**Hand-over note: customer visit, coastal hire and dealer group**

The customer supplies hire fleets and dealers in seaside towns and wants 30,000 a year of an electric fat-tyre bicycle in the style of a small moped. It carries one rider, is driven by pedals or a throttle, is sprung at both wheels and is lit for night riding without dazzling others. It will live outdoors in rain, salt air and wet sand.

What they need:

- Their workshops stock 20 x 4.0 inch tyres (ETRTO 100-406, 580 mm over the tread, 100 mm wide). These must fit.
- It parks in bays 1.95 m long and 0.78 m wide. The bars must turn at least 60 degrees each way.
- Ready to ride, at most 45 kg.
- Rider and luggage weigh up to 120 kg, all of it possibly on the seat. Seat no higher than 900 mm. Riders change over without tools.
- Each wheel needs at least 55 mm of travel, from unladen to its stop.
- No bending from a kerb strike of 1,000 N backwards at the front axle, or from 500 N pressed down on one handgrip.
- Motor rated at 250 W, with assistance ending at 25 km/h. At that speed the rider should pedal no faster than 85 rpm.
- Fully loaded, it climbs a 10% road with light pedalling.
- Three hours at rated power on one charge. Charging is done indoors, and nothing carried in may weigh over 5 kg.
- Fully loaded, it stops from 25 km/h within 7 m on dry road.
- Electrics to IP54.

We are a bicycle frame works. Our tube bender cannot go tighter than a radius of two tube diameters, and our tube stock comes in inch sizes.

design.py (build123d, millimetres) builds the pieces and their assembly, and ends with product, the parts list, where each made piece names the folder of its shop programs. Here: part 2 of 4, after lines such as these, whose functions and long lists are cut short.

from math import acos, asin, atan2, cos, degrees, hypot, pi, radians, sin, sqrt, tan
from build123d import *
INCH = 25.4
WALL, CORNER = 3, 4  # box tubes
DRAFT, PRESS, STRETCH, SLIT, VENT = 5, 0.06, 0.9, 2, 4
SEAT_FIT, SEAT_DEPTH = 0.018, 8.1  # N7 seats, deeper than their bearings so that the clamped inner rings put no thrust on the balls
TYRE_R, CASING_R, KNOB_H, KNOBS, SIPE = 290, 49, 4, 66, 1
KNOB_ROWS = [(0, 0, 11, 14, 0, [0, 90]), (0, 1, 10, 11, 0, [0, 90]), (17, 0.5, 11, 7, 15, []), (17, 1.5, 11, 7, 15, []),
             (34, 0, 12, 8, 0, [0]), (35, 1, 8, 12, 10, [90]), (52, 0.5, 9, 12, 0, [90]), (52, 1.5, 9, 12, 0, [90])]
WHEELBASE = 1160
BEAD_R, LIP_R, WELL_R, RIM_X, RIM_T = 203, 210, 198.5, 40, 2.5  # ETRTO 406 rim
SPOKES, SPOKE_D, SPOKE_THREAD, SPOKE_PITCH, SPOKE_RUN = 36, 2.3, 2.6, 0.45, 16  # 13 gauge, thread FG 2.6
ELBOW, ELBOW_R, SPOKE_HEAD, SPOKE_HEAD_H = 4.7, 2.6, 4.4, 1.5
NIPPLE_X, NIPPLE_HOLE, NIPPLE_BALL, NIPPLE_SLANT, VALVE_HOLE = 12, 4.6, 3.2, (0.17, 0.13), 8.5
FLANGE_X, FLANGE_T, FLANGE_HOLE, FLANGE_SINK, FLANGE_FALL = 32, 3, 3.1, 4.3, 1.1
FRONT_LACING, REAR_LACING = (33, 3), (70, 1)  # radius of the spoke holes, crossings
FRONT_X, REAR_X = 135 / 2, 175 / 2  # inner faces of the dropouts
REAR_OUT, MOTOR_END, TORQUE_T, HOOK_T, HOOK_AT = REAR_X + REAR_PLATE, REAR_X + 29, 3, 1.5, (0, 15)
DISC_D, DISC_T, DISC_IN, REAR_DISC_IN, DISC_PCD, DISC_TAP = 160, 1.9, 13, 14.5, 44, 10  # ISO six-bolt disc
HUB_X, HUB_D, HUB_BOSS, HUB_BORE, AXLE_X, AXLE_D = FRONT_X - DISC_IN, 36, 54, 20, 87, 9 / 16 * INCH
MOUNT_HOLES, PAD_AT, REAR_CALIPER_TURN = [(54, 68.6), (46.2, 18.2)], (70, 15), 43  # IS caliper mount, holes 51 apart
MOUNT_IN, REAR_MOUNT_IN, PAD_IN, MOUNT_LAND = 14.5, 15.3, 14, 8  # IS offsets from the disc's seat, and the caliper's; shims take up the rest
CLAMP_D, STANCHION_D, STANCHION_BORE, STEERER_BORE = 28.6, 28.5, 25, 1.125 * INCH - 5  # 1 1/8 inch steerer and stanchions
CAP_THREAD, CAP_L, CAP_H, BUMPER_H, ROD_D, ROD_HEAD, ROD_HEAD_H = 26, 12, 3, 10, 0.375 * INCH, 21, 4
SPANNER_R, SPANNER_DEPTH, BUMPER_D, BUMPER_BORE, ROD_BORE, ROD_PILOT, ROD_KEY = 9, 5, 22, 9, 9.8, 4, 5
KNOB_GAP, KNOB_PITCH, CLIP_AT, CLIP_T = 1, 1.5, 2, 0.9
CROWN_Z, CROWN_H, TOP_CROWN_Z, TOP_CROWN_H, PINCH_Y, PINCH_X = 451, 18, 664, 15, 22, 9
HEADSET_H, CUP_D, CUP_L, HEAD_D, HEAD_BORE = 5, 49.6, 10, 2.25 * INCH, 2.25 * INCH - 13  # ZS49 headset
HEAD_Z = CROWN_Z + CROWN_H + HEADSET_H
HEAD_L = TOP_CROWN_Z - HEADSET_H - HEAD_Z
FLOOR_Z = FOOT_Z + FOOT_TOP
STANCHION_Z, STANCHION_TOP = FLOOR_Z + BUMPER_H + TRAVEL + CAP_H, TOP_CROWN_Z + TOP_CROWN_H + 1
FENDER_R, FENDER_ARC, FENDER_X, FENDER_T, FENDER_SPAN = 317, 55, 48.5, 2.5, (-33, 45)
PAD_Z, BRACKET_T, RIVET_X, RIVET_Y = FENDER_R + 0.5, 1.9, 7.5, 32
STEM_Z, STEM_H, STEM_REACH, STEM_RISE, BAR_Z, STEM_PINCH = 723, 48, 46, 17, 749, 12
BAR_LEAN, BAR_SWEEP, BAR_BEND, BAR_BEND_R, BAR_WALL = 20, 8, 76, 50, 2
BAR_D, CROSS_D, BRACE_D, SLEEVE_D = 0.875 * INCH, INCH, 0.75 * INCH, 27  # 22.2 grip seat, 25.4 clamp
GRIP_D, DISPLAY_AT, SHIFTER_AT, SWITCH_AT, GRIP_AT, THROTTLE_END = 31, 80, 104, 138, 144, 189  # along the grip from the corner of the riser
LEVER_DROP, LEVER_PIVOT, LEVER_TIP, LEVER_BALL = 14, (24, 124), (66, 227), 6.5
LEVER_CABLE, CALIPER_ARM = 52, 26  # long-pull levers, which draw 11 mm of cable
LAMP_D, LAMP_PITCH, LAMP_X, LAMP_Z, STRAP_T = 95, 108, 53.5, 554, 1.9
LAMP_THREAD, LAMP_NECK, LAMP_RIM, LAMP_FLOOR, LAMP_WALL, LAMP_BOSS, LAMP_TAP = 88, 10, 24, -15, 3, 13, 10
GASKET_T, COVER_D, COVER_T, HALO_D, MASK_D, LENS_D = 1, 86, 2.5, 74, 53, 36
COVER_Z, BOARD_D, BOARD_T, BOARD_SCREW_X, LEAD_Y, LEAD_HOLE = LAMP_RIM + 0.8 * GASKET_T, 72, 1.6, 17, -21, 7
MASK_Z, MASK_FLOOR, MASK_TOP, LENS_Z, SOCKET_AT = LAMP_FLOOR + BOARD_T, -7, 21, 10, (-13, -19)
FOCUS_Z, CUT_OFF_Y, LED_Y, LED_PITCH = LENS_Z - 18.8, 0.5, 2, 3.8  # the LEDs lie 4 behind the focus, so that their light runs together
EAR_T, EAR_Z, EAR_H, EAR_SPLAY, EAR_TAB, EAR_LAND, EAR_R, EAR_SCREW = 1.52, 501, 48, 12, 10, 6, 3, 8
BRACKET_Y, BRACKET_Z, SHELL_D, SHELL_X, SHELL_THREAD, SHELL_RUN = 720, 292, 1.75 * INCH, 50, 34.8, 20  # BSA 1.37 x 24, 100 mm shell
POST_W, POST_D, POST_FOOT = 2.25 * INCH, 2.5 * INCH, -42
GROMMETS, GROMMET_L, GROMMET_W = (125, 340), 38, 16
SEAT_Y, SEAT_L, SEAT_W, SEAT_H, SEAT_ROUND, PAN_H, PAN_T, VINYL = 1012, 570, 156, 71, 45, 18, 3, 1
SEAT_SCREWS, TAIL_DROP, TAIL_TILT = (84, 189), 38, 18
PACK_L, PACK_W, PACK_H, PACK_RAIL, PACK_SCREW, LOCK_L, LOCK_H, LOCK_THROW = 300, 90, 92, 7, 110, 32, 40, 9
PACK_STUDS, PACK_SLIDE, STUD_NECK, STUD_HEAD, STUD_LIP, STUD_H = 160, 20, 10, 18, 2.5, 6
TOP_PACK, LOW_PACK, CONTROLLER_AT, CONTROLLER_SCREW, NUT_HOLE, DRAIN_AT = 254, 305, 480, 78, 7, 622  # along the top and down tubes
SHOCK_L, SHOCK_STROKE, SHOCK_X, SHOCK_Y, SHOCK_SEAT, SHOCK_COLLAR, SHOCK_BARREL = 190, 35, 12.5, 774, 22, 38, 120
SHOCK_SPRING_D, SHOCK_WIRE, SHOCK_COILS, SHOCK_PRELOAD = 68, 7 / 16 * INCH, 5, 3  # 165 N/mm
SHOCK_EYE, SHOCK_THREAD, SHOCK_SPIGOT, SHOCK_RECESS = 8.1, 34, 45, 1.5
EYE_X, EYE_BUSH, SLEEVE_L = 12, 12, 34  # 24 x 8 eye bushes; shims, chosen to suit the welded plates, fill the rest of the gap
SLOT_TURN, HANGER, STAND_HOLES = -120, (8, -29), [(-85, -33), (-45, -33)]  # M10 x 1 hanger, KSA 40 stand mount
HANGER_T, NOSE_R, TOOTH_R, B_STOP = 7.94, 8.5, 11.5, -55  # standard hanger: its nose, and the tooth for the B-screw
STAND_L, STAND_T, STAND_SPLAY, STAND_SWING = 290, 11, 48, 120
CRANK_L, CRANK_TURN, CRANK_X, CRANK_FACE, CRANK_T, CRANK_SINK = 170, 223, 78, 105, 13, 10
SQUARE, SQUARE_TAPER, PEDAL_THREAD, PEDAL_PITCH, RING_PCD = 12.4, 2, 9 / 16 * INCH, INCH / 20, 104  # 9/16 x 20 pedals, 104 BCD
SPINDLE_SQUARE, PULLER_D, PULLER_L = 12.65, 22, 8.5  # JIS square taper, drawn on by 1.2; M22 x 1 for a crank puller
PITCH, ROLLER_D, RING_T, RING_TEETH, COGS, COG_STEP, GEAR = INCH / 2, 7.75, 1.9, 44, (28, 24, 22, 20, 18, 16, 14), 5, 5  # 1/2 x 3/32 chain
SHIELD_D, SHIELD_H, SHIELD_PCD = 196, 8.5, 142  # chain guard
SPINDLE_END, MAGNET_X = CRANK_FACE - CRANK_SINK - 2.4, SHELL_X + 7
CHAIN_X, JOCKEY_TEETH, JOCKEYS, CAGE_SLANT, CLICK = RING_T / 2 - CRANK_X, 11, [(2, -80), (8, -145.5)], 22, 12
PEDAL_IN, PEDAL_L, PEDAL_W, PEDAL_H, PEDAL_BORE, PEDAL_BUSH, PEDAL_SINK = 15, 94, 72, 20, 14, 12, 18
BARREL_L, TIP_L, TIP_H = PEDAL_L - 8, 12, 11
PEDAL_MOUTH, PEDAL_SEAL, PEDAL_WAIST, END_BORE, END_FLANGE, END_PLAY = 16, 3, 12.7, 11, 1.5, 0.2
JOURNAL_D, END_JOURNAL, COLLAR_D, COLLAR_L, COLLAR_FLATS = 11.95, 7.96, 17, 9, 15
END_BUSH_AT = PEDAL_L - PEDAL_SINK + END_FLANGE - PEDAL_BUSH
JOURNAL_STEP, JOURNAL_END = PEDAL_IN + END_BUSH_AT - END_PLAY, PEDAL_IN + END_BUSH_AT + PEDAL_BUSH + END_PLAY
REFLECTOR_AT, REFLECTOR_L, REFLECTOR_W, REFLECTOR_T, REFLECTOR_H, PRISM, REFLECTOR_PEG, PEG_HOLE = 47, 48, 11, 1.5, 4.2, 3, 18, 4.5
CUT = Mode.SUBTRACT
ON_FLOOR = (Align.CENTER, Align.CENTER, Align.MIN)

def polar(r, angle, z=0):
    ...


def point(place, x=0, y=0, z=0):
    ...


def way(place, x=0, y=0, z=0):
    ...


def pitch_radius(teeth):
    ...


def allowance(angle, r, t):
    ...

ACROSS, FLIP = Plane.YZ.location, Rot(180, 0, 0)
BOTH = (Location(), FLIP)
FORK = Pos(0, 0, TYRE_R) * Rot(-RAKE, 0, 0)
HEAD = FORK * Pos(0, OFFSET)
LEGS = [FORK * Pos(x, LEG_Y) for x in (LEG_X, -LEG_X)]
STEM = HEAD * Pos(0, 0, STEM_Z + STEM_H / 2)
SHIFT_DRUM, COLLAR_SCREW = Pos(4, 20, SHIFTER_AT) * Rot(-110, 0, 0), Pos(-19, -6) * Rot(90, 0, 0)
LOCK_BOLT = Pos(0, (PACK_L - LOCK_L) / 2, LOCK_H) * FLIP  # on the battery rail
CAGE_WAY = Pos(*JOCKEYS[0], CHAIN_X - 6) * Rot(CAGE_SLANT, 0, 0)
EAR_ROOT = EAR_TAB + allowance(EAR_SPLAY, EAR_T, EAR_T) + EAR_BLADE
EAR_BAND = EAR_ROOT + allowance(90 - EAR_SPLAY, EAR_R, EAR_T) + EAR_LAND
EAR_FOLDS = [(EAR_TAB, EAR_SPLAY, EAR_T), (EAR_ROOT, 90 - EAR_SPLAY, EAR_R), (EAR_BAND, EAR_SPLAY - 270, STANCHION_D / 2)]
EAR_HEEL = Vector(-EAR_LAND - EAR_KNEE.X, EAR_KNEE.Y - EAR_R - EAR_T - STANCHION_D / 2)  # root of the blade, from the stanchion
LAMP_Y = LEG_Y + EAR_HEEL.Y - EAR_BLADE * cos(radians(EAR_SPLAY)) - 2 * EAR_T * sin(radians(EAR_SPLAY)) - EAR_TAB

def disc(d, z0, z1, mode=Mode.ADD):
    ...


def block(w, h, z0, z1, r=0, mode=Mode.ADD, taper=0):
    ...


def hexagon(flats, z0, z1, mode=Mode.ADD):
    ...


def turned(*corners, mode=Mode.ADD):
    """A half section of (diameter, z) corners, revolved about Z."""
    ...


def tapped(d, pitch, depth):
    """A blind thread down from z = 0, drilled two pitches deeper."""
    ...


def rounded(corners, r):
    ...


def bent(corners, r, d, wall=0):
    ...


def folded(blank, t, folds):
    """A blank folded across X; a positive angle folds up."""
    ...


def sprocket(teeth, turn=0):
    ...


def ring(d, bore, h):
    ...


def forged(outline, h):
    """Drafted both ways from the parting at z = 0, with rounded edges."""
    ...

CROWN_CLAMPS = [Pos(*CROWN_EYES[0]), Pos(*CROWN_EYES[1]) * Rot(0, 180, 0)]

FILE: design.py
def make_lens_holder():
    with BuildPart() as piece:
        turned((18, MASK_FLOOR - 2), (47, MASK_FLOOR - 2), (48, LENS_Z - 2), (MASK_D - 0.5, LENS_Z - 2), (MASK_D, MASK_TOP - 3), (MASK_D, MASK_TOP),
               (49.5, MASK_TOP), (49, LENS_Z), (44, LENS_Z), (43, MASK_FLOOR), (18, MASK_FLOOR))
        fillet([piece.edges().filter_by(GeomType.CIRCLE).sort_by_distance(corner)[0] for corner in ((21.5, 0, MASK_FLOOR), (24, 0, LENS_Z - 2))], 0.8)
        with GridLocations(2 * BOARD_SCREW_X, 0, 2, 1):
            turned((0, MASK_Z), (8.6, MASK_Z), (9, MASK_FLOOR - 1), (0, MASK_FLOOR - 1))
            turned((0, MASK_Z), (3.4, MASK_Z), (3.4, MASK_Z + 2), (6, MASK_Z + 2), (6.3, MASK_FLOOR), (0, MASK_FLOOR), mode=CUT)
        with Locations((0, CUT_OFF_Y - 3)):  # shield whose edge, in the focus, is the top of the beam
            block(22, 6, MASK_FLOOR - 2, FOCUS_Z + 1)
    return piece.part


def make_halo_diffuser():
    with BuildPart() as piece:
        turned((MASK_D + 0.25, -2), (HALO_D - 4.4, -2), (HALO_D - 4, -10), (HALO_D + 0.4, -10), (HALO_D, -1), (HALO_D - 2, 0), (MASK_D + 0.25, 0))
        fillet(piece.edges().filter_by(GeomType.CIRCLE).sort_by_distance((HALO_D / 2 - 2.2, 0, -2))[0], 0.8)
    return piece.part


def make_lamp_board():
    with BuildPart() as piece:
        with BuildSketch():
            Circle(BOARD_D / 2)
            with GridLocations(2 * BOARD_SCREW_X, 0, 2, 1):
                Circle(1.7, mode=CUT)
            with Locations((0, LEAD_Y)):
                Circle(LEAD_HOLE / 2 + 2, mode=CUT)
        extrude(amount=BOARD_T)
    return piece.part


def make_lamp_strap():
    with BuildPart() as piece:
        with BuildSketch():
            SlotCenterToCenter(LAMP_PITCH + 2, 24, rotation=90)
            with GridLocations(0, LAMP_PITCH / 2, 1, 3):
                Circle(3.3, mode=CUT)
        extrude(amount=STRAP_T)
    return piece.part


def ear_blank():
    low, tail = EAR_Z - LAMP_Z, EAR_BAND + allowance(*EAR_FOLDS[2][1:], EAR_T)
    screw = tail + EAR_SCREW - EAR_HEEL.dot(polar(1, 90 - EAR_SPLAY))
    with BuildSketch() as blank:
        add(rounded([(-9, -9), (EAR_TAB + 4, -9), (EAR_ROOT - 5, low), (screw + 7, low), (screw + 7, low + EAR_H), (EAR_ROOT - 5, low + EAR_H), (EAR_TAB + 4, 9), (-9, 9)], 7))
        with Locations(((EAR_BAND + tail) / 2, low + 20)):
            RectangleRounded(tail - EAR_BAND + 7, 18, 3, mode=CUT)
        Circle(3.3, mode=CUT)
        with Locations((EAR_ROOT - EAR_SCREW, low + EAR_H / 2), (screw, low + EAR_H / 2)):
            Circle(2.25, mode=CUT)
        for x, y, d in ((27, -6, 11), (50, -17, 14)):
            with Locations((x, y)):
                Circle(d / 2, mode=CUT)
    return blank.sketch


def make_left_lamp_ear():
    with BuildPart() as piece:
        folded(ear_blank(), EAR_T, EAR_FOLDS)
    return piece.part


def make_right_lamp_ear():
    with BuildPart() as piece:
        folded(ear_blank(), EAR_T, [(x, -angle, r) for x, angle, r in EAR_FOLDS])
    return piece.part


# Wheels

def rim_section():
    """Corners as (radius, z)."""
    half = [(WELL_R, 24), (BEAD_R, 29), (BEAD_R, RIM_X - RIM_T), (LIP_R, RIM_X - RIM_T), (LIP_R, RIM_X), (BEAD_R - RIM_T, RIM_X), (BEAD_R - RIM_T, 30), (WELL_R - RIM_T, 25)]
    return half + [(r, -z) for r, z in half[::-1]]


def spoke_pattern():
    """For each spoke: its angle at the rim, its flange, and whether it leads or trails."""
    return [(360 / SPOKES * (k + 0.5), (1, -1)[k % 2], (1, -1)[k // 2 % 2]) for k in range(SPOKES)]


def rim_holes():
    """On the floor of the well, with Z along the spoke toward the hub."""
    return [Rot(0, 0, angle) * Plane((WELL_R, 0, side * NIPPLE_X), z_dir=(-1, lead * NIPPLE_SLANT[0], side * NIPPLE_SLANT[1])).location for angle, side, lead in spoke_pattern()]


def flange_holes(r, crossings):
    """In the middle of the flange, with Z toward the spoke's elbow."""
    return [Pos(polar(r, angle + lead * crossings * 720 / SPOKES, side * FLANGE_X)) * BOTH[side != lead] for angle, side, lead in spoke_pattern()]


def lacing(r, crossings):
    """For each spoke: its place, its nipple's place and its length."""
    lift = sqrt(NIPPLE_BALL**2 - (NIPPLE_HOLE / 2) ** 2) + NIPPLE_HOLE / 2 * hypot(*NIPPLE_SLANT)
    laced = []
    for place, seat in zip(flange_holes(r, crossings), rim_holes()):
        nipple, hole, elbow, sunk = point(seat, z=-lift), place.position, way(place, z=1), FLANGE_T / 2
        for _ in range(3):
            run = nipple - hole - elbow * (ELBOW - sunk)
            elbow = run.cross(elbow).cross(run).normalized()
            sunk = (FLANGE_T + SPOKE_HEAD * hypot(elbow.X, elbow.Y)) / 2 / abs(elbow.Z)
        laced.append((Plane(hole - elbow * sunk, run, elbow).location, Plane(nipple, z_dir=run).location, run.length))
    return laced


def spoke_path(pattern):
    return [(0, 0, -SPOKE_HEAD_H), (0, 0, ELBOW), (round(min(length for *_, length in lacing(*pattern))), 0, ELBOW)]


def spoke(pattern):
    path = spoke_path(pattern)
    bent(path, ELBOW_R, SPOKE_D)
    disc(SPOKE_HEAD, -SPOKE_HEAD_H, 0)
    with Locations(Pos(path[-1]) * ACROSS):
        disc(SPOKE_THREAD, -SPOKE_RUN, 0)


def make_front_spoke():
    with BuildPart() as piece:
        spoke(FRONT_LACING)
    return piece.part


def make_rear_spoke():
    with BuildPart() as piece:
        spoke(REAR_LACING)
    return piece.part


def make_rim():  # its butt weld, opposite the valve, is not drawn
    with BuildPart() as piece:
        turned(*[(2 * r, z) for r, z in rim_section()])
        with Locations(*rim_holes()):
            disc(NIPPLE_HOLE, -3, 6, CUT)
        with Locations(ACROSS):
            disc(VALVE_HOLE, WELL_R - 6, WELL_R + 1, CUT)
    return piece.part


def spoke_flanges(pattern, disc_face):
    """Each elbow beds in a countersink, and the outer faces fall away under the spokes that lean over them."""
    d, half = 2 * pattern[0], FLANGE_T / 2
    with Locations(*[side * Pos(0, 0, FLANGE_X) for side in BOTH]):
        turned((0, -half), (d + 11, -half), (d + 11, half - FLANGE_FALL), (d + 1, half), (0, half))
    with Locations(*flange_holes(*pattern)):
        turned((0, -half), (FLANGE_HOLE, -half), (FLANGE_HOLE, half - (FLANGE_SINK - FLANGE_HOLE) / 2), (FLANGE_SINK + 1, half + 0.5), (0, half + 0.5), mode=CUT)
    with Locations((0, 0, disc_face)), PolarLocations(DISC_PCD / 2, 6):
        tapped(5, 0.8, DISC_TAP)


def make_front_hub():
    with BuildPart() as piece:
        turned((0, -HUB_X), (HUB_D, -HUB_X), (HUB_D, FLANGE_X), (HUB_BOSS, FLANGE_X), (HUB_BOSS, HUB_X), (0, HUB_X))
        spoke_flanges(FRONT_LACING, HUB_X)
        with Locations(*BOTH):  # seats for two 6000 bearings
            turned((0, 0), (HUB_BORE, 0), (HUB_BORE, HUB_X - SEAT_DEPTH), (26 - SEAT_FIT, HUB_X - SEAT_DEPTH), (26 - SEAT_FIT, HUB_X - 0.5), (27, HUB_X), (0, HUB_X), mode=CUT)
    return piece.part


def make_front_axle():
    with BuildPart() as piece:  # M10 x 1 ends
        turned((0, 0), (AXLE_D, 0), (AXLE_D, HUB_X - 8), (10, HUB_X - 8), (10, AXLE_X - 0.7), (8.6, AXLE_X), (0, AXLE_X))
        mirror(about=Plane.XY)
    return piece.part


def make_axle_spacer():
    return ring(15, 10.1, DISC_IN)


def make_brake_disc():
    with BuildPart() as piece:
        with BuildSketch():
            Circle(DISC_D / 2)
            Circle(16.5, mode=CUT)
            with PolarLocations(DISC_PCD / 2, 6):
                Circle(2.6, mode=CUT)
            with PolarLocations(DISC_D / 2 - 8, 24):
                Circle(3, mode=CUT)
            with PolarLocations(0, 6):
                add(rounded([polar(31, 10), polar(64, 32), polar(64, 56), polar(64, 80), polar(31, 48)], 3), mode=CUT)
        extrude(amount=DISC_T)
    return piece.part

# Drive

def crank_forging(spider):
    """Z runs outward from the inner face of the hub."""
    middle = CRANK_FACE - CRANK_X - CRANK_T / 2
    with BuildSketch() as outline:
        Circle(22)
        Polygon((0, -17), (CRANK_L, -13), (CRANK_L, 13), (0, 17), align=None)
        with Locations((CRANK_L, 0)):
            Circle(17)
        if spider:
            with PolarLocations(RING_PCD / 4, 4, 45):
                SlotCenterToCenter(RING_PCD / 2, 27)
        fillet([v for v in outline.vertices() if abs(v.Y) > 1 and not 45 < hypot(v.X, v.Y) < 70], 4)
    with BuildPart() as piece:
        forged(outline.sketch, CRANK_T)
        turned((0, -middle), (31, -middle), (35, 0), (0, 0))
        if spider:
            with PolarLocations(RING_PCD / 2, 4, 45):
                turned((0, -middle), (15, -middle), (19, 0), (0, 0))
        inner_face = piece.faces().filter_by(Plane.XY).group_by(Axis.Z)[1][0]
        fillet(inner_face.inner_wires().edges(), 2)
    return Pos(0, 0, middle) * piece.part


def crank(spider):
    face = CRANK_FACE - CRANK_X
    add(crank_forging(spider))
    disc(PULLER_D - 1, face - CRANK_SINK, face, CUT)
    disc(PULLER_D, face - PULLER_L, face, CUT)
    block(SQUARE, SQUARE, face - CRANK_SINK, 0, mode=CUT, taper=-SQUARE_TAPER)
    with Locations((CRANK_L, 0)):
        disc(PEDAL_THREAD, 0, face, CUT)


def make_left_crank():
    with BuildPart() as piece:
        crank(False)
    return piece.part


def make_right_crank():
    with BuildPart() as piece:
        crank(True)
        with Locations(FLIP), PolarLocations(RING_PCD / 2, 4, 45):
            tapped(8, 1.25, 13)
    return piece.part


def chain_rollers():
    """Roller centres, seen from the left, about the rear axle."""
    wheels = [(Vector(BRACKET_Y - WHEELBASE, BRACKET_Z - TYRE_R), pitch_radius(RING_TEETH)), (Vector(), pitch_radius(COGS[GEAR])),
              (Vector(JOCKEYS[0]), -pitch_radius(JOCKEY_TEETH)), (Vector(JOCKEYS[1]), pitch_radius(JOCKEY_TEETH))]
    pairs = list(zip(wheels, wheels[1:] + wheels[:1]))
    leaves = [90 + degrees(atan2((b - a).Y, (b - a).X) + asin((rb - ra) / (b - a).length)) for (a, ra), (b, rb) in pairs]
    edges = []
    for k, ((a, ra), (b, rb)) in enumerate(pairs):
        wrap = (leaves[k - 1] - leaves[k]) % (360 if ra > 0 else -360)
        edges.append(Edge.make_three_point_arc(*[a + polar(ra, leaves[k] + wrap * f) for f in (1, 0.5, 0)]))
        edges.append(Edge.make_line(a + polar(ra, leaves[k]), b + polar(rb, leaves[k])))
    path = Wire(edges)
    links = 2 * round(path.length / PITCH / 2)
    return [path @ (k / links) for k in range(links)]


def tooth_turn(centre, toward):
    """The angle of the tooth gap that holds the roller furthest along toward."""
    roller = max(chain_rollers(), key=lambda p: p.dot(Vector(toward))) - Vector(centre)
    return degrees(atan2(roller.Y, roller.X))


def make_chainring():
    with BuildPart() as piece:
        with BuildSketch():
            add(sprocket(RING_TEETH, tooth_turn((BRACKET_Y - WHEELBASE, BRACKET_Z - TYRE_R), (-1, 0)) - CRANK_TURN))
            Circle(RING_PCD / 2 - 11, mode=CUT)
            with PolarLocations(RING_PCD / 2, 4, 45):
                Circle(4.2, mode=CUT)
            with PolarLocations(SHIELD_PCD / 2, 4, 45):
                Circle(2.25, mode=CUT)
            with PolarLocations(0, 4):
                add(rounded([polar(54, -26), polar(76, -32), polar(76, 0), polar(76, 32), polar(54, 26)], 5), mode=CUT)
        extrude(amount=RING_T)
    return piece.part


def make_chain_guard():
    with BuildPart() as piece:
        turned((SHIELD_PCD - 14, 0), (SHIELD_D, 0), (SHIELD_D - 0.1, 1.5), (SHIELD_D - 2, 2.5), (SHIELD_PCD - 13, 2.5))
        with PolarLocations(SHIELD_PCD / 2, 4, 45):
            turned((0, 2), (10.5, 2), (8.4, 3.5), (8, SHIELD_H), (0, SHIELD_H))
            disc(2.7, 0, SHIELD_H, CUT)
    return piece.part


def pedal_casting():
    """The spindle runs along X; the die parts at z = 0."""
    w = PEDAL_W / 2
    outside = [(1, 12), (17, w), (PEDAL_L - 15, w), (PEDAL_L, 22), (PEDAL_L, 16), (BARREL_L - 2, 8)]
    inside = [(6, 10), (20, w - 5), (PEDAL_L - 18, w - 5), (PEDAL_L - 6, 19), (BARREL_L - 10, 9)]
    with BuildPart() as piece:
        for side, r, taper, mode in ((outside, 3, 1.5, Mode.ADD), (inside, 2, -3, CUT)):
            extrude(rounded([(x, -y) for x, y in side] + side[::-1], r), PEDAL_H / 2, taper=taper, mode=mode)
        with BuildSketch(Plane.XZ):  # the outer end is bevelled, to clear the road in a lean
            Polygon((PEDAL_L - TIP_L, PEDAL_H / 2), (PEDAL_L, TIP_H / 2), (PEDAL_L, PEDAL_H / 2), align=None)
        extrude(amount=w, both=True, mode=CUT)
        with Locations(*[(x, side * y, z) for x, y, z in ((22, w - 2.4, PEDAL_H / 2), (PEDAL_L - 20, w - 2.4, PEDAL_H / 2), (PEDAL_L - 8, 25, PEDAL_H / 2 - 2.2)) for side in (1, -1)]):
            Cone(1.6, 0.9, 2.5, align=ON_FLOOR)  # grip studs
        mirror(about=Plane.XY)
        with Locations(ACROSS):
            disc(PEDAL_H - 1, 0, BARREL_L)
            turned((0, 0), (PEDAL_WAIST - 0.3, 0), (END_BORE - 0.6, PEDAL_L - PEDAL_SINK), (PEDAL_MOUTH - 1, PEDAL_L - PEDAL_SINK + 0.5), (PEDAL_MOUTH - 0.4, BARREL_L), (0, BARREL_L), mode=CUT)
    return piece.part


def make_pedal():
    with BuildPart() as piece:
        add(pedal_casting())
        with Locations(ACROSS):  # seats for the seal and the bushes; the outer bush's flange traps the body behind the washer
            for d, depth in ((PEDAL_MOUTH, PEDAL_SEAL), (PEDAL_BORE, PEDAL_SEAL + PEDAL_BUSH), (PEDAL_WAIST, END_BUSH_AT), (END_BORE, PEDAL_L)):
                disc(d, 0, depth, CUT)
            disc(PEDAL_MOUTH, PEDAL_L - PEDAL_SINK, BARREL_L, CUT)
        with Locations(*[Pos(REFLECTOR_AT + x, 0) * Rot(turn, 0, 0) for x in (REFLECTOR_PEG, -REFLECTOR_PEG) for turn in (90, -90)]):
            disc(PEG_HOLE, PEDAL_W / 2 - 8, PEDAL_W, CUT)
    return piece.part


def spindle_blend():
    """The radius from journal to collar, as (r, z)."""
    return Edge.make_tangent_arc((JOURNAL_D / 2, PEDAL_IN), (0, -1), (COLLAR_D / 2, COLLAR_L))


def pedal_spindle():
    blank = PEDAL_THREAD - 0.65 * PEDAL_PITCH
    corners = [(COLLAR_D, COLLAR_L), (COLLAR_D, 0), (blank, 0), (blank, -2), (PEDAL_THREAD, -2), (PEDAL_THREAD, -12), (0, -12),
               (0, JOURNAL_END), (END_JOURNAL, JOURNAL_END), (END_JOURNAL, JOURNAL_STEP), (JOURNAL_D, JOURNAL_STEP), (JOURNAL_D, PEDAL_IN)]
    with BuildPart() as piece:
        with BuildSketch(Plane.XZ):
            with BuildLine():
                Polyline(*[(d / 2, z) for d, z in corners])
                add(spindle_blend())
            make_face()
        revolve(axis=Axis.Z)
        with GridLocations(0, COLLAR_FLATS + 4, 1, 2):  # flats for a pedal spanner
            block(20, 4, 0, PEDAL_IN, mode=CUT)
        with Locations((0, 0, JOURNAL_END)):
            tapped(5, 0.8, 11)
    return piece.part


make_left_pedal_spindle = make_right_pedal_spindle = pedal_spindle  # they differ in the hand of the thread


def make_pedal_reflector():
    row, on_tip = PRISM * sqrt(3) / 2, Rot(degrees(acos(1 / sqrt(3))), 0, 0) * Rot(0, 0, 45)
    with BuildPart() as corner:
        with Locations(Pos(0, row / 6, -0.4 * PRISM) * on_tip):
            Box(PRISM, PRISM, PRISM, align=Align.MIN)
        split(bisect_by=Plane.XY, keep=Keep.BOTTOM)
    with BuildPart() as piece:  # three rows of cube corners on its back
        block(REFLECTOR_L, REFLECTOR_W, 0, REFLECTOR_T, 1)
        with Locations(*[Pos(k * PRISM / 2, n * row) * Rot(0, 0, 180 * (k + n)) for k in range(-14, 15) for n in (-1, 0, 1)]):
            add(corner.part)
    return piece.part


def make_reflector_back():
    with BuildPart() as piece:  # the reflector is welded onto its ledge, which seals in the air behind the prisms
        block(REFLECTOR_L + 6, REFLECTOR_W + 3, 0, REFLECTOR_H, 1.5, taper=1)
        block(REFLECTOR_L + 0.2, REFLECTOR_W + 0.2, REFLECTOR_H - REFLECTOR_T, REFLECTOR_H, 1, CUT)
        block(REFLECTOR_L + 1.6, 5.5, REFLECTOR_H - REFLECTOR_T, REFLECTOR_H, 0.5, CUT)  # room for the reflector's gate at either end
        block(REFLECTOR_L - 1.6, REFLECTOR_W - 1.6, 1.3, REFLECTOR_H, 0.5, CUT)
        with GridLocations(2 * REFLECTOR_PEG, 0, 2, 1):  # split pegs, barbed behind the cage
            turned((0, 0), (PEG_HOLE - 0.2, 0), (PEG_HOLE - 0.2, -5.2), (PEG_HOLE + 0.8, -5.2), (PEG_HOLE + 0.8, -5.8), (PEG_HOLE - 0.6, -8), (0, -8))
            block(2, 6, -8, 0, mode=CUT)
            with GridLocations(0, 5.2, 1, 2):
                block(6, 2, -8, 0, mode=CUT)
    return piece.part


# Seat

def seat_form(inset):
    """The bench, less inset all round."""
    with BuildPart() as body:
        block(SEAT_W - 2 * inset, SEAT_L - 2 * inset, 0, SEAT_H - inset, SEAT_ROUND - inset, taper=2)
        fillet(body.edges().group_by(Axis.Z)[-1], 26 - inset)
    return body.part


def make_seat_pan():
    with BuildPart() as piece:
        add(seat_form(VINYL))
        split(bisect_by=Plane.XY.offset(PAN_H), keep=Keep.BOTTOM)
        block(SEAT_W - 2 * VINYL - 2 * PAN_T, SEAT_L - 2 * VINYL - 2 * PAN_T, 0, PAN_H - PAN_T, SEAT_ROUND - VINYL - PAN_T, CUT, 2)
        with GridLocations(SEAT_SCREWS[0] / 3, 0, 4, 1):
            block(1.8, SEAT_L - 6, 0, PAN_H - 1, taper=-0.7)
        with GridLocations(0, SEAT_SCREWS[1] / 3, 1, 7):
            block(SEAT_W - 6, 1.8, 0, PAN_H - 1, taper=-0.7)
        with GridLocations(*SEAT_SCREWS, 2, 3):
            turned((0, 0), (13, 0), (13.6, PAN_H - 1), (0, PAN_H - 1))
            turned((0, 0), (7, 0), (7, 10), (6.8, PAN_H - PAN_T), (0, PAN_H - PAN_T), mode=CUT)
    return piece.part


def make_seat_foam():
    with BuildPart() as piece:
        add(seat_form(VINYL))
        split(bisect_by=Plane.XY.offset(PAN_H))
    return piece.part


def make_seat_cover():
    with BuildPart() as piece:
        add(seat_form(0))
        add(seat_form(VINYL), mode=CUT)
    return piece.part


# Bought units

def casing(r, sides, base, mode=Mode.ADD):
    """A ring about the middle of the casing, outside the radius base; its section is a polygon"""
    with BuildSketch(Plane.XZ) as section:
        with Locations((TYRE_R - KNOB_H - CASING_R, 0)):
            RegularPolygon(r, sides, major_radius=False, rotation=180 / sides)
        Rectangle(2 * base, 4 * r, mode=CUT)
    revolve(section.sketch, Axis.Z, mode=mode)


def make_tyre():
    centre = TYRE_R - KNOB_H - CASING_R
    with BuildPart() as tread:
        for angle, step, w, length, skew, sipes in KNOB_ROWS:
            with Locations(*[Rot(0, 0, step * 360 / KNOBS - 90) * Pos(centre, 0) * Rot(0, 90 - side * angle, side * skew) for side in (1, -1)[: 2 if angle else 1]]):
                block(w, length, CASING_R - 1, CASING_R + KNOB_H, taper=10)
                for turn in sipes:
                    with Locations(Pos(0, 0, CASING_R + KNOB_H) * Rot(0, 0, turn)):
                        Box(SIPE, 14, 2 * SIPE, mode=CUT)
    with BuildPart() as piece:
        casing(CASING_R, 21, BEAD_R)
        casing(CASING_R - 4, 13, BEAD_R, CUT)
        with Locations(*BOTH):
            disc(2 * LIP_R, RIM_X - RIM_T, CASING_R, CUT)
        with PolarLocations(0, KNOBS // 2):
            add(tread.part, clean=False)
    return piece.part


def make_inner_tube():
    with BuildPart() as piece:
        casing(CASING_R - 4, 13, BEAD_R)
        casing(CASING_R - 5, 13, BEAD_R + 1, CUT)
        with Locations(ACROSS):  # Schrader valve
            disc(8, BEAD_R - 36, BEAD_R + 0.5)
            disc(3, BEAD_R - 36, BEAD_R + 2, CUT)
    return piece.part


def make_nipple():
    with BuildPart() as piece:
        Sphere(NIPPLE_BALL)
        split(bisect_by=Plane.XY.offset(0.5), keep=Keep.BOTTOM)
        disc(4, -13, 0)
        disc(SPOKE_THREAD, -13, 1, CUT)
    return piece.part


def axle_section(play=0):
    """M12 with flats 10 apart, which lie along the dropouts' slots."""
    with BuildSketch() as section:
        Circle(6 + play / 2)
        Rectangle(20, 10 + play, rotation=SLOT_TURN, mode=Mode.INTERSECT)
    return section.sketch


def make_motor_axle():
    with BuildPart() as piece:
        extrude(axle_section(), MOTOR_END, both=True)
        disc(17, -REAR_X, REAR_X)
        disc(22, REAR_X - REAR_DISC_IN + 0.1, REAR_X)
        disc(22, -REAR_X, -57.1)
    return piece.part


def make_motor_shell():
    with BuildPart() as piece:  # 1.375 x 24 thread for the freewheel
        turned((0, -57), (1.375 * INCH, -57), (1.375 * INCH, -47), (50, -47), (120, -41), (128, -35), (128, 35), (120, 45), (54, 56), (54, REAR_X - REAR_DISC_IN), (0, REAR_X - REAR_DISC_IN))
        spoke_flanges(REAR_LACING, REAR_X - REAR_DISC_IN)
        disc(17.1, -REAR_X, REAR_X, CUT)
    return piece.part


def make_torque_washer():
    with BuildPart() as piece:
        disc(26, 0, 3)
        with Locations(Rot(0, 0, SLOT_TURN) * Pos(9.5, 0)):
            block(4, 10, -4, 0)
        extrude(axle_section(0.2), 3, mode=CUT)
    return piece.part


def make_hooked_washer():
    with BuildPart() as piece:  # its hook keeps the wheel in should a nut come loose
        disc(20, 0, HOOK_T)
        with Locations(HOOK_AT):
            block(5, 2, -4, 0)
            with Locations((0, -4)):
                block(5, 10, 0, HOOK_T)
        disc(10.5, 0, HOOK_T, CUT)
    return piece.part


def make_freewheel():
    turn = tooth_turn((0, 0), (1, 0))
    with BuildPart() as piece:
        disc(46, -85, -48)
        for k, teeth in enumerate(COGS):
            extrude(Pos(0, 0, CHAIN_X + (GEAR - k) * COG_STEP) * sprocket(teeth, turn), 0.9, both=True)
        disc(40.1, -85, -48, CUT)
    return piece.part


def make_freewheel_core():
    with BuildPart() as piece:
        turned((24, -85), (40, -85), (40, -47.9), (46, -47.9), (46, -47), (1.375 * INCH, -47), (1.375 * INCH, -60), (24, -60))
    return piece.part


def make_chain():
    rollers, half = chain_rollers(), [(10.3, 1.8), (7, 4.2), (0, 2.8), (-7, 4.2), (-10.3, 1.8)]  # cornered plates and rollers
    links = [Pos((a + b) / 2) * Rot(0, 0, degrees(atan2((b - a).Y, (b - a).X))) for a, b in zip(rollers, rollers[1:] + rollers[:1])]
    with BuildPart() as piece:
        for plates, z in ((links[::2], 1.3), (links[1::2], 2.5)):
            with BuildSketch(Plane.XY.offset(z), Plane.XY.offset(-z - 1)), Locations(*plates):
                Polygon(*half, *[(-x, -y) for x, y in half])
        extrude(amount=1)
        with BuildSketch(Plane.XY.offset(-3)), Locations(*[link * Pos(-PITCH / 2, 0) for link in links]):
            RegularPolygon(ROLLER_D / 2, 8)
        extrude(amount=6)
    return piece.part


def make_derailleur():
    face = -REAR_X - HANGER_T
    with BuildPart() as piece:
        with Locations(HANGER):
            disc(10, face, -REAR_X)
            disc(20, face - 24, face)
            hexagon(5, face - 24, face - 20, CUT)
            with Locations(Rot(0, 0, B_STOP) * Pos(NOSE_R + 2.8, 2.5)):  # lug of the B-screw, on the hanger's tooth
                block(5, 5, face - 6, face + 5)
        with BuildSketch(Plane.XY.offset(face - 22)):
            add(rounded([(4, -34), (18, -26), (40, -58), (4, -86), (-10, -72), (18, -55)], 4))
        extrude(amount=16, dir=(0, 0, 1))
        with Locations(CAGE_WAY):  # the swing of its slanted links is drawn as a slide
            disc(22, -36, -11)
            disc(10.1, -50, 0, CUT)
    return piece.part


def make_derailleur_cage():
    with BuildPart() as piece:
        with Locations(CAGE_WAY):
            disc(10, -42, 2)
        split(bisect_by=Plane.XY.offset(CHAIN_X - 5), keep=Keep.BOTTOM)
        with BuildSketch(Plane.XY.offset(CHAIN_X + 4.5), Plane.XY.offset(CHAIN_X - 6)):
            SlotCenterPoint((Vector(JOCKEYS[0]) + Vector(JOCKEYS[1])) / 2, JOCKEYS[0], 26)
        extrude(amount=1.5)
        with Locations(*JOCKEYS):
            disc(12, CHAIN_X - 5, CHAIN_X + 5)
            disc(2 * pitch_radius(JOCKEY_TEETH) - ROLLER_D, CHAIN_X - 1, CHAIN_X + 1)
    return piece.part


def make_bracket_cartridge():
    with BuildPart() as piece:
        turned((17.1, -SHELL_X - 3), (40, -SHELL_X - 3), (40, -SHELL_X), (SHELL_THREAD, -SHELL_X), (SHELL_THREAD, 14 - SHELL_X), (30, 14 - SHELL_X), (30, SHELL_X), (17.1, SHELL_X))
    return piece.part


def make_bracket_cup():
    with BuildPart() as piece:
        turned((30, -15), (SHELL_THREAD, -15), (SHELL_THREAD, 0), (40, 0), (40, 3), (30, 3))
    return piece.part


def make_bracket_spindle():
    with BuildPart() as piece:
        disc(17, 3 - CRANK_X, CRANK_X - 3)
        disc(20, -SHELL_X - 6, -SHELL_X - 3.1)
        disc(20, SHELL_X + 0.1, MAGNET_X + 4)
        with Locations(*BOTH):
            block(SPINDLE_SQUARE, SPINDLE_SQUARE, SPINDLE_END, CRANK_X - 3, taper=-SQUARE_TAPER)
            disc(8, SPINDLE_END - 18, SPINDLE_END, CUT)
    return piece.part


def make_crank_bolt():
    with BuildPart() as piece:
        turned((0, -15), (8, -15), (8, 0), (19, 0), (19, 2), (14, 3), (14, 8), (0, 8))
        hexagon(8, 3, 8, CUT)
    return piece.part


def make_pedal_end_bush():
    with BuildPart() as piece:
        turned((8, 0), (END_BORE + 0.04, 0), (END_BORE + 0.04, PEDAL_BUSH - END_FLANGE), (14, PEDAL_BUSH - END_FLANGE), (14, PEDAL_BUSH), (8, PEDAL_BUSH))
    return piece.part


def make_pedal_cap():
    with BuildPart() as piece:
        turned((0, -3), (PEDAL_MOUTH + 0.4, -3), (PEDAL_MOUTH + 0.4, 0), (18, 0), (17, 1), (0, 1))
    return piece.part


def make_pedal_sensor():
    with BuildPart() as piece:
        add(ring(46, 35, 1))
        with Locations((0, -27)):
            block(16, 9, 0, 5, 2)
    return piece.part


def make_magnet_disc():  # it grips the spindle with spring fingers, which are drawn as a tight bore
    return ring(62, 20 - PRESS, 4)


def make_headset_cup():
    with BuildPart() as piece:
        turned((39.1, -CUP_L), (CUP_D + 0.09, -CUP_L), (CUP_D + 0.09, 0), (56, 0), (56, 3), (39.1, 3))
    return piece.part


def make_headset_race():  # with its split centring ring, so the steerer needs no 30 mm seat for a crown race
    with BuildPart() as piece:
        turned((STANCHION_D, -CUP_L), (39, -CUP_L), (39, 3.05), (50, 3.05), (48, HEADSET_H), (STANCHION_D, HEADSET_H))
    return piece.part


def make_damper_body():
    with BuildPart() as piece:
        turned((0, CAP_H + 8), (8, CAP_H + 8), (8, CAP_H), (28, CAP_H), (28, 0), (CAP_THREAD, 0), (CAP_THREAD, -CAP_L), (22, -CAP_L), (22, -300), (ROD_D + 0.1, -300), (ROD_D + 0.1, -180), (0, -180))
    return piece.part


def make_damper_rod():
    with BuildPart() as piece:
        disc(ROD_D, 0, STANCHION_TOP - 270 - FLOOR_Z + ROD_PILOT)
        disc(6, -15, 0)
    return piece.part


def make_lockout_lever():
    with BuildPart() as piece:
        turned((8.1, 0), (28, 0), (27, 7), (22, 10), (0, 10), (0, 8), (8.1, 8))
        with PolarLocations(16, 8, 22.5):
            disc(7, 2, 10, CUT)
        with Locations((0, 5)):
            block(8, 26, 8.5, 11, 3)
    return piece.part


def make_damper_nut():
    with BuildPart() as piece:
        add(ring(10, 6, 17))
        hexagon(6, 13, 17, CUT)
    return piece.part


def shock_eye():
    with Locations(ACROSS):
        disc(20, 0.2 - EYE_X, EYE_X - 0.2)
        disc(EYE_BUSH + 0.05, -EYE_X, EYE_X, CUT)


def make_shock_body():
    with BuildPart() as piece:
        turned((0, 6), (18, 6), (18, 19), (SHOCK_THREAD, 24), (SHOCK_THREAD, SHOCK_BARREL), (10.1, SHOCK_BARREL), (10.1, 30), (0, 30))
        shock_eye()
    return piece.part

def make_shock_rod():
    shoulder, bump = SHOCK_SEAT - 4 + SHOCK_RECESS, SHOCK_L - SHOCK_BARREL - SHOCK_STROKE
    with BuildPart() as piece:
        turned((0, 6), (18, 6), (22, 12), (22, shoulder), (10, shoulder), (10, bump - 8), (24, bump - 8), (24, bump), (10, bump), (10, SHOCK_BARREL), (0, SHOCK_BARREL))
        shock_eye()
    return piece.part


def make_shock_retainer():
    with BuildPart() as piece:
        turned((0, -4), (40, -4), (SHOCK_SPRING_D, -3), (SHOCK_SPRING_D, 0), (SHOCK_SPIGOT, 0), (SHOCK_SPIGOT, 3), (0, 3))
        disc(22.2, -4, SHOCK_RECESS - 4, CUT)
        with Locations((14.8, 0)):
            block(40, 10.4, -4, 3, mode=CUT)
    return piece.part


def make_shock_collar():
    with BuildPart() as piece:
        turned((SHOCK_THREAD, -6), (SHOCK_SPRING_D, -6), (SHOCK_SPRING_D, 0), (SHOCK_SPIGOT, 0), (SHOCK_SPIGOT, 3), (SHOCK_THREAD, 3))
    return piece.part


def flanged_head():
    turned((0, 0), (13.6, 0), (13.6, 1), (10, 1.2), (6, 3.3), (0, 3.3))
    hexagon(4, 1, 3.3, CUT)


def make_shock_nut():  # a plain sleeve through both plates, which clamps the eye's bush between them
    with BuildPart() as piece:
        flanged_head()
        disc(8, -SLEEVE_L, 0)
        disc(6, -SLEEVE_L, 13 - SLEEVE_L, CUT)
    return piece.part


def make_shock_bolt():
    with BuildPart() as piece:
        flanged_head()
        disc(6, -12, 0)
    return piece.part


def make_pivot_bolt():
    with BuildPart() as piece:
        turned((0, -136), (10, -136), (10, -120), (11.97, -120), (11.97, 0), (18, 0), (18, 9), (0, 9))
        hexagon(6, 4, 9, CUT)
    return piece.part


def make_shock_spring():
    return ring(SHOCK_SPRING_D, SHOCK_SPRING_D - 2 * SHOCK_WIRE, SHOCK_L - SHOCK_SEAT - SHOCK_COLLAR)


def make_lamp_plug():
    with BuildPart() as piece:
        block(8, 6, 0, 22)
        block(4, 9, 7, 16)
    return piece.part


def make_caliper():
    with BuildPart() as piece:  # z = 0 is the face that lies on the shims
        with BuildSketch():
            add(rounded([(38, 10), (86, -2), (94, 34), (62, 77), (48, 77)], 6))
            with Locations(*MOUNT_HOLES):
                Circle(3, mode=CUT)
        extrude(amount=-10)
        with Locations(PAD_AT):
            disc(27, -28, 14)
            disc(8, 14, 20)
            with Locations((16, 3)):
                block(18, 34, -26, 0, 5)
            with Locations((17, 40)):
                block(12, 26, -6, 21, 3)  # cable stop
        disc(DISC_D + 4, -PAD_IN - 0.4, DISC_T - PAD_IN + 0.4, CUT)
    return piece.part


def make_caliper_arm():
    with BuildPart() as piece:
        with BuildSketch():
            SlotCenterPoint((13, -6), (0, 0), 16)
            Circle(4.05, mode=CUT)
        extrude(amount=5)
    return piece.part


def bar_clamp(z, w, d=30):
    """A collar on the 22.2 bar, slit toward the rider, with an M4 screw across its lugs."""
    disc(d, z - w / 2, z + w / 2)
    with Locations(Pos(0, 0, z) * COLLAR_SCREW):
        block(15, 10, -12, 0, 4)
        turned((0, -12), (4, -12), (4, -5), (4.5, -5), (4.5, 0), (7.5, 0), (7.5, 12), (0, 12), mode=CUT)
        block(22, w, -5, -3.5, mode=CUT)
    disc(BAR_D, z - 60, z + 60, CUT)


def make_brake_perch():
    x, z = LEVER_PIVOT
    with BuildPart() as piece:
        with BuildSketch(Plane.XZ):
            add(rounded([(8, z - 7), (34, z - 16), (44, z - 28), (58, z - 28), (58, z + 7), (8, z + 7)], 3))
        extrude(amount=8, both=True)
        with Locations((x + 14, 0)):
            block(44, 9, z - 9, z + 10, mode=CUT)
        with Locations(Pos(x, 0, z) * Rot(90, 0, 0)):
            disc(5, -9, 9)
        with Locations((LEVER_CABLE, 0, z - 28)):  # cable adjuster
            turned((0, 0), (13, 0), (13, -4), (7, -4), (7, -7), (10, -7), (10, -19), (0, -19))
        bar_clamp(z, 14)
    return piece.part


def make_brake_lever():
    (x, z), (tip_x, tip_z) = LEVER_PIVOT, LEVER_TIP
    with BuildPart() as piece:
        with BuildSketch(Plane.XZ):
            add(rounded([(x - 6, z - 5), (48, z - 9), (58, z - 9), (58, z + 14), (40, z + 14), (x - 6, z + 5)], 3))
            with Locations(LEVER_PIVOT):
                Circle(2.55, mode=CUT)
        extrude(amount=4.4, both=True)
        for ahead, along, deep, high in ((49, 133, 9, 8), (53, 149, 6, 6), (54, 165, 4, 5.5), (56, 191, 3.5, 8.5), (61, 210, 3, 6), (tip_x - 1, tip_z - 3, 2.5, 3)):
            with BuildSketch(Pos(ahead, 0, along)):
                RectangleRounded(2 * deep, 2 * high, 0.8 * min(deep, high))
        loft()
        with Locations((tip_x, 0, tip_z)):
            Sphere(LEVER_BALL)
    return piece.part


def make_shifter():
    with BuildPart() as piece:
        with Locations(SHIFT_DRUM):
            turned((0, -8), (26, -8), (30, -2), (44, 0), (46, 12), (38, 18), (20, 21), (0, 22))
            turned((24, 5), (50, 5), (50, 9), (24, 9), mode=CUT)
            with Locations(Pos(12, 0, 2) * Rot(-90, 0, 0)):
                disc(6, 0, 32)
        bar_clamp(SHIFTER_AT, 14)
    return piece.part


def make_shift_lever():
    with BuildPart() as piece:
        turned((24.1, 5.05), (42, 5.05), (42, 8.95), (24.1, 8.95))
        with BuildSketch(Plane.YZ):
            add(rounded([(-18, 5.1), (-18, 8.9), (-25, 8.9), (-25, 19), (-42, 34), (-50, 27), (-47, 19), (-32, 15), (-30, 5.1)], 1.5))
        extrude(amount=7, both=True)
    return piece.part


def make_throttle_housing():
    with BuildPart() as piece:
        with Locations((0, -19)):
            block(12, 10, GRIP_AT - 11, GRIP_AT - 1, 3)
        disc(25, GRIP_AT - 1, THROTTLE_END)
        bar_clamp(SWITCH_AT, 12, 37)
    return piece.part


def make_throttle_grip():
    return ring(GRIP_D + 3, 25.1, THROTTLE_END - GRIP_AT - 0.1)


def make_display():
    with BuildPart() as piece:
        with Locations((0, 19)):
            Box(44, 13, 62)
        fillet(piece.edges(), 4)
        with Locations(Pos(0, 25, -6) * Rot(-90, 0, 0)):  # raised screen
            block(38, 44, 0, 3.5, 4, taper=20)
            with Locations((0, -27)), GridLocations(12, 0, 3, 1):
                block(9, 7, 0, 2, 2)
        bar_clamp(0, 16)
    return piece.part


def make_light_switch():
    with BuildPart() as piece:
        with Locations((0, 27, GRIP_AT - 5)):
            Box(20, 16, 16)
        fillet(piece.edges(), 3)
        with Locations((0, 16)):
            block(14, 10, GRIP_AT - 12, GRIP_AT - 2)
        bar_clamp(SWITCH_AT, 11, 33)
    return piece.part


def make_riser_plug():
    with BuildPart() as piece:
        turned((0, -4), (SLEEVE_D - 2, -4), (SLEEVE_D + 1, -2.5), (SLEEVE_D + 1, 0), (BAR_D - 2 * BAR_WALL + 0.6, 0), (BAR_D - 2 * BAR_WALL + 0.6, 12), (0, 12))
    return piece.part


def make_tube_plug():
    with BuildPart() as piece:
        block(POST_W, POST_D, 0, 2, CORNER)
        block(POST_W - 2 * WALL + 0.6, POST_D - 2 * WALL + 0.6, -12, 0, CORNER - WALL)
    return piece.part


def make_projector_lens():
    with BuildPart() as piece:
        with BuildSketch(Plane.XZ):
            with BuildLine():
                rim = Polyline((0, 14), (0, 0), (24.3, 0), (24.3, 2.5), (LENS_D / 2, 2.5))
                TangentArc(rim @ 0, rim @ 1, tangent=(1, 0))
            make_face()
        revolve(axis=Axis.Z)
    return piece.part


def make_lamp_grommet():
    with BuildPart() as piece:  # hole and lead squeeze its neck by a fifth
        turned((3.2, -LAMP_WALL - 2), (LEAD_HOLE - 1, -LAMP_WALL - 2), (LEAD_HOLE + 2, -LAMP_WALL), (LEAD_HOLE + 0.5, -LAMP_WALL), (LEAD_HOLE + 0.5, 0), (10, 0), (10, 1.5), (3.2, 1.5))
    return piece.part


def make_frame_grommet():
    with BuildPart() as piece:
        for grow, z0, z1, mode in ((7, -2, 0, Mode.ADD), (0, 0, WALL, Mode.ADD), (2, WALL, WALL + 1, Mode.ADD), (-3, -2, WALL + 1, CUT)):
            with BuildSketch(Plane.XY.offset(z0)):
                SlotOverall(GROMMET_L + grow, GROMMET_W + grow, rotation=90)
            extrude(amount=z1 - z0, mode=mode)
    return piece.part


def make_rivet_nut():  # the bulge that forms behind the wall is not drawn
    with BuildPart() as piece:
        turned((5, 1), (10, 1), (10, 0), (NUT_HOLE, 0), (NUT_HOLE, -11), (5, -11))
    return piece.part


def make_battery_rail():
    with BuildPart() as piece:
        block(70, PACK_L, 0, PACK_RAIL, 8)
        with Locations((0, 0, PACK_RAIL)), GridLocations(0, PACK_STUDS, 1, 2):
            turned((0, 0), (STUD_NECK, 0), (STUD_NECK, STUD_LIP), (STUD_HEAD, STUD_LIP), (STUD_HEAD, STUD_LIP + 1), (STUD_HEAD - 5, STUD_H), (0, STUD_H))
        with GridLocations(0, PACK_SCREW, 1, 3):
            turned((0, 0), (11, 0), (11, 1), (6, 1), (6, 3.5), (11, 3.5), (11, PACK_RAIL), (0, PACK_RAIL), mode=CUT)
        with Locations(LOCK_BOLT):  # block with the contacts and the key lock; a pack that is turned end for end can't go down past it
            block(70, LOCK_L, 0, LOCK_H, 8)
            disc(8.1, 0, 22, CUT)
            with Locations(Pos(35, 0, 18) * ACROSS):
                disc(16, 0, 1.5)
                block(2, 8, 0, 2, mode=CUT)
    return piece.part


def make_lock_bolt():
    with BuildPart() as piece:
        turned((0, 1 - LOCK_THROW), (6, 1 - LOCK_THROW), (8, 3 - LOCK_THROW), (8, 22 - LOCK_THROW), (0, 22 - LOCK_THROW))
    return piece.part


def make_battery_pack():
    end, top, neck, mouth = PACK_L / 2, PACK_RAIL + PACK_H, STUD_NECK / 2 + 0.2, STUD_HEAD + 1
    with BuildSketch() as keyhole:
        Circle(neck)
        Polygon((-neck, 0), (neck, 0), (mouth / 2, PACK_SLIDE), (-mouth / 2, PACK_SLIDE), align=None)
    with BuildPart() as piece:
        with BuildSketch(Plane.YZ):
            add(rounded([(-end, PACK_RAIL), (end, PACK_RAIL), (end - 8, top), (45 - end, top), (-end, top - 45)], 14))
        extrude(amount=PACK_W / 2, both=True)
        fillet(piece.faces().filter_by(Axis.X).edges(), 9)
        with Locations(LOCK_BOLT):
            block(2 * PACK_W, LOCK_L, -0.3, LOCK_H, mode=CUT)
            disc(8.6, -LOCK_THROW, 0, CUT)
        with Locations((0, 0, PACK_RAIL)), GridLocations(0, PACK_STUDS, 1, 2):  # keyholes: a funnel finds the stud, and a tapering slot leads it home
            add(extrude(keyhole.sketch, STUD_LIP, mode=Mode.PRIVATE), mode=CUT)
            with Locations((0, PACK_SLIDE / 2)):
                block(mouth, PACK_SLIDE + mouth, STUD_LIP - 0.3, STUD_H + 0.5, mouth / 2 - 0.1, CUT)
            with Locations((0, PACK_SLIDE)):
                turned((0, 0), (mouth + 7, 0), (mouth - 1, 4), (0, 4), mode=CUT)
        with Locations(*[Pos(0, 0, PACK_RAIL + 22) * ACROSS * side for side in BOTH]):  # finger grips
            block(90, 20, PACK_W / 2 - 5, PACK_W / 2, 8, CUT)
    return piece.part


def make_controller():
    with BuildPart() as piece:
        block(30, 2 * CONTROLLER_SCREW + 16, 0, 2, 5)
        block(68, 2 * CONTROLLER_SCREW - 20, 0, 38, 4)
        with GridLocations(8, 0, 7, 1):
            block(3, 2 * CONTROLLER_SCREW, 35, 38, mode=CUT)
        with GridLocations(0, 2 * CONTROLLER_SCREW, 1, 2):
            disc(5.5, 0, 2, CUT)
    return piece.part


def make_tail_lamp():
    with BuildPart() as piece:
        block(100, 32, 0, 26, 10, taper=5)
        block(18, 40, 0, 12, mode=CUT)
        with GridLocations(80, 0, 2, 1):
            disc(5, -13, 0)
    return piece.part


STAND_HINGE = Pos(-65, -58, 20) * Rot(-STAND_SPLAY, 0, 0)


def make_stand_mount():
    with BuildPart() as piece:
        with Locations((-65, -37)):
            block(58, 24, 0, STAND_T, 6)
        with Locations(STAND_HINGE):
            disc(30, -10, 5)
            disc(10, 5, 17)
        with Locations(*STAND_HOLES):
            disc(6.6, 0, STAND_T, CUT)
    return piece.part


def make_stand_leg():
    with BuildPart() as piece:
        disc(26, 5.05, 17)
        with Locations((STAND_L / 2 - 1, 0)):
            block(STAND_L - 2, 16, 5.05, 17, 5)
        with Locations((STAND_L - 6, 0)):
            block(12, 26, 3, 21, 4)
        disc(10.1, 0, 17, CUT)
    return piece.part


# Standard parts

HEADS = {"ISO4762": {4: (7, 4, 3), 5: (8.5, 5, 4), 6: (10, 6, 5), 8: (13, 8, 6)}, "ISO7380": {3: (5.7, 1.65, 2), 4: (7.6, 2.2, 2.5), 5: (9.5, 2.75, 3), 8: (14, 4.4, 5)},
         "ISO4017": {6: (10, 4, 0), 12: (18, 7.5, 0)}}  # across, high, key


def make_screw(standard, d, length):
    across, high, key = HEADS[standard][d]
    with BuildPart() as piece:
        turned((0, -length), (d - 1.2, -length), (d, 0.6 - length), (d, 0), (0, 0))
        if standard == "ISO4017":
            hexagon(across, 0, high)
        else:
            rim, crown = (0.9, 0.9) if standard == "ISO4762" else (0.2, 0.5)
            turned((0, 0), (across, 0), (across, rim * high), (crown * across, high), (0, high))
            hexagon(key, 0.45 * high, high, CUT)
    return piece.part


def make_nut(d, flats, high, collar=0):
    with BuildPart() as piece:
        hexagon(flats, 0, high)
        disc(0.9 * flats, 0, high + collar)
        disc(d, 0, high + collar, CUT)
    return piece.part


def make_hanger_screw():
    with BuildPart() as piece:
        turned((0, -10), (4, -10), (4, -2.5), (9, 0), (0, 0))
        hexagon(2.5, -1.8, 0, CUT)
    return piece.part


def make_tapping_screw():
    with BuildPart() as piece:
        turned((0, -9.5), (0.7, -9.5), (3.5, -6.7), (3.5, 0), (6.6, 0), (6.6, 1.7), (4.5, 2.9), (0, 2.9))
    return piece.part


def make_knob_clip():
    with BuildPart() as piece:
        add(ring(14, 7, CLIP_T))
        with Locations((5, 0)):
            block(10, 6, 0, CLIP_T, mode=CUT)
    return piece.part


def make_rivet():
    grip = FENDER_T + BRACKET_T
    with BuildPart() as piece:
        turned((0, -grip - 2.4), (4, -grip - 1.8), (7, -grip), (4, -grip), (4, 0), (7, 0), (4, 1.8), (0, 2.4))
    return piece.part


def make_insert():
    with BuildPart() as piece:
        turned((6, -10), (7, -10), (7, 0), (6, 0))
    return piece.part


if __name__ == "__main__":
    LAMP_BAR = Pos(point(FORK, 0, LAMP_Y, LAMP_Z))
    LAMPS = [LAMP_BAR * Pos(0, 0, z) * Rot(90, 0, 0) for z in (LAMP_PITCH / 2, -LAMP_PITCH / 2)]
    LAMP_SIDES = [lamp * ACROSS * side for lamp in LAMPS for side in BOTH]
    EAR_HOLE = EAR_HEEL - polar(EAR_SCREW, 90 - EAR_SPLAY)
    EAR_SCREWS = [leg * Pos(side * EAR_HOLE.X, EAR_HOLE.Y, EAR_Z + EAR_H / 2) * Rot(0, 0, -side * EAR_SPLAY) * Rot(0, side * 90, 0) for leg, side in zip(LEGS, (1, -1))]
    EAR_GAP = STANCHION_D / 2 + EAR_HEEL.dot(polar(1, -EAR_SPLAY))
    CROWN, TOP_CROWN = HEAD * Pos(0, 0, CROWN_Z + CROWN_H / 2), HEAD * Pos(0, 0, TOP_CROWN_Z + TOP_CROWN_H / 2)
    PINCHES = [*[crown * eye for crown in (CROWN, TOP_CROWN) for eye in CROWN_CLAMPS], TOP_CROWN, STEM * Pos(0, 0, STEM_PINCH), STEM * Pos(0, 0, -STEM_PINCH)]
    HEADSET = [HEAD * Pos(0, 0, HEAD_Z + HEAD_L / 2) * side * Pos(0, 0, HEAD_L / 2) for side in BOTH]
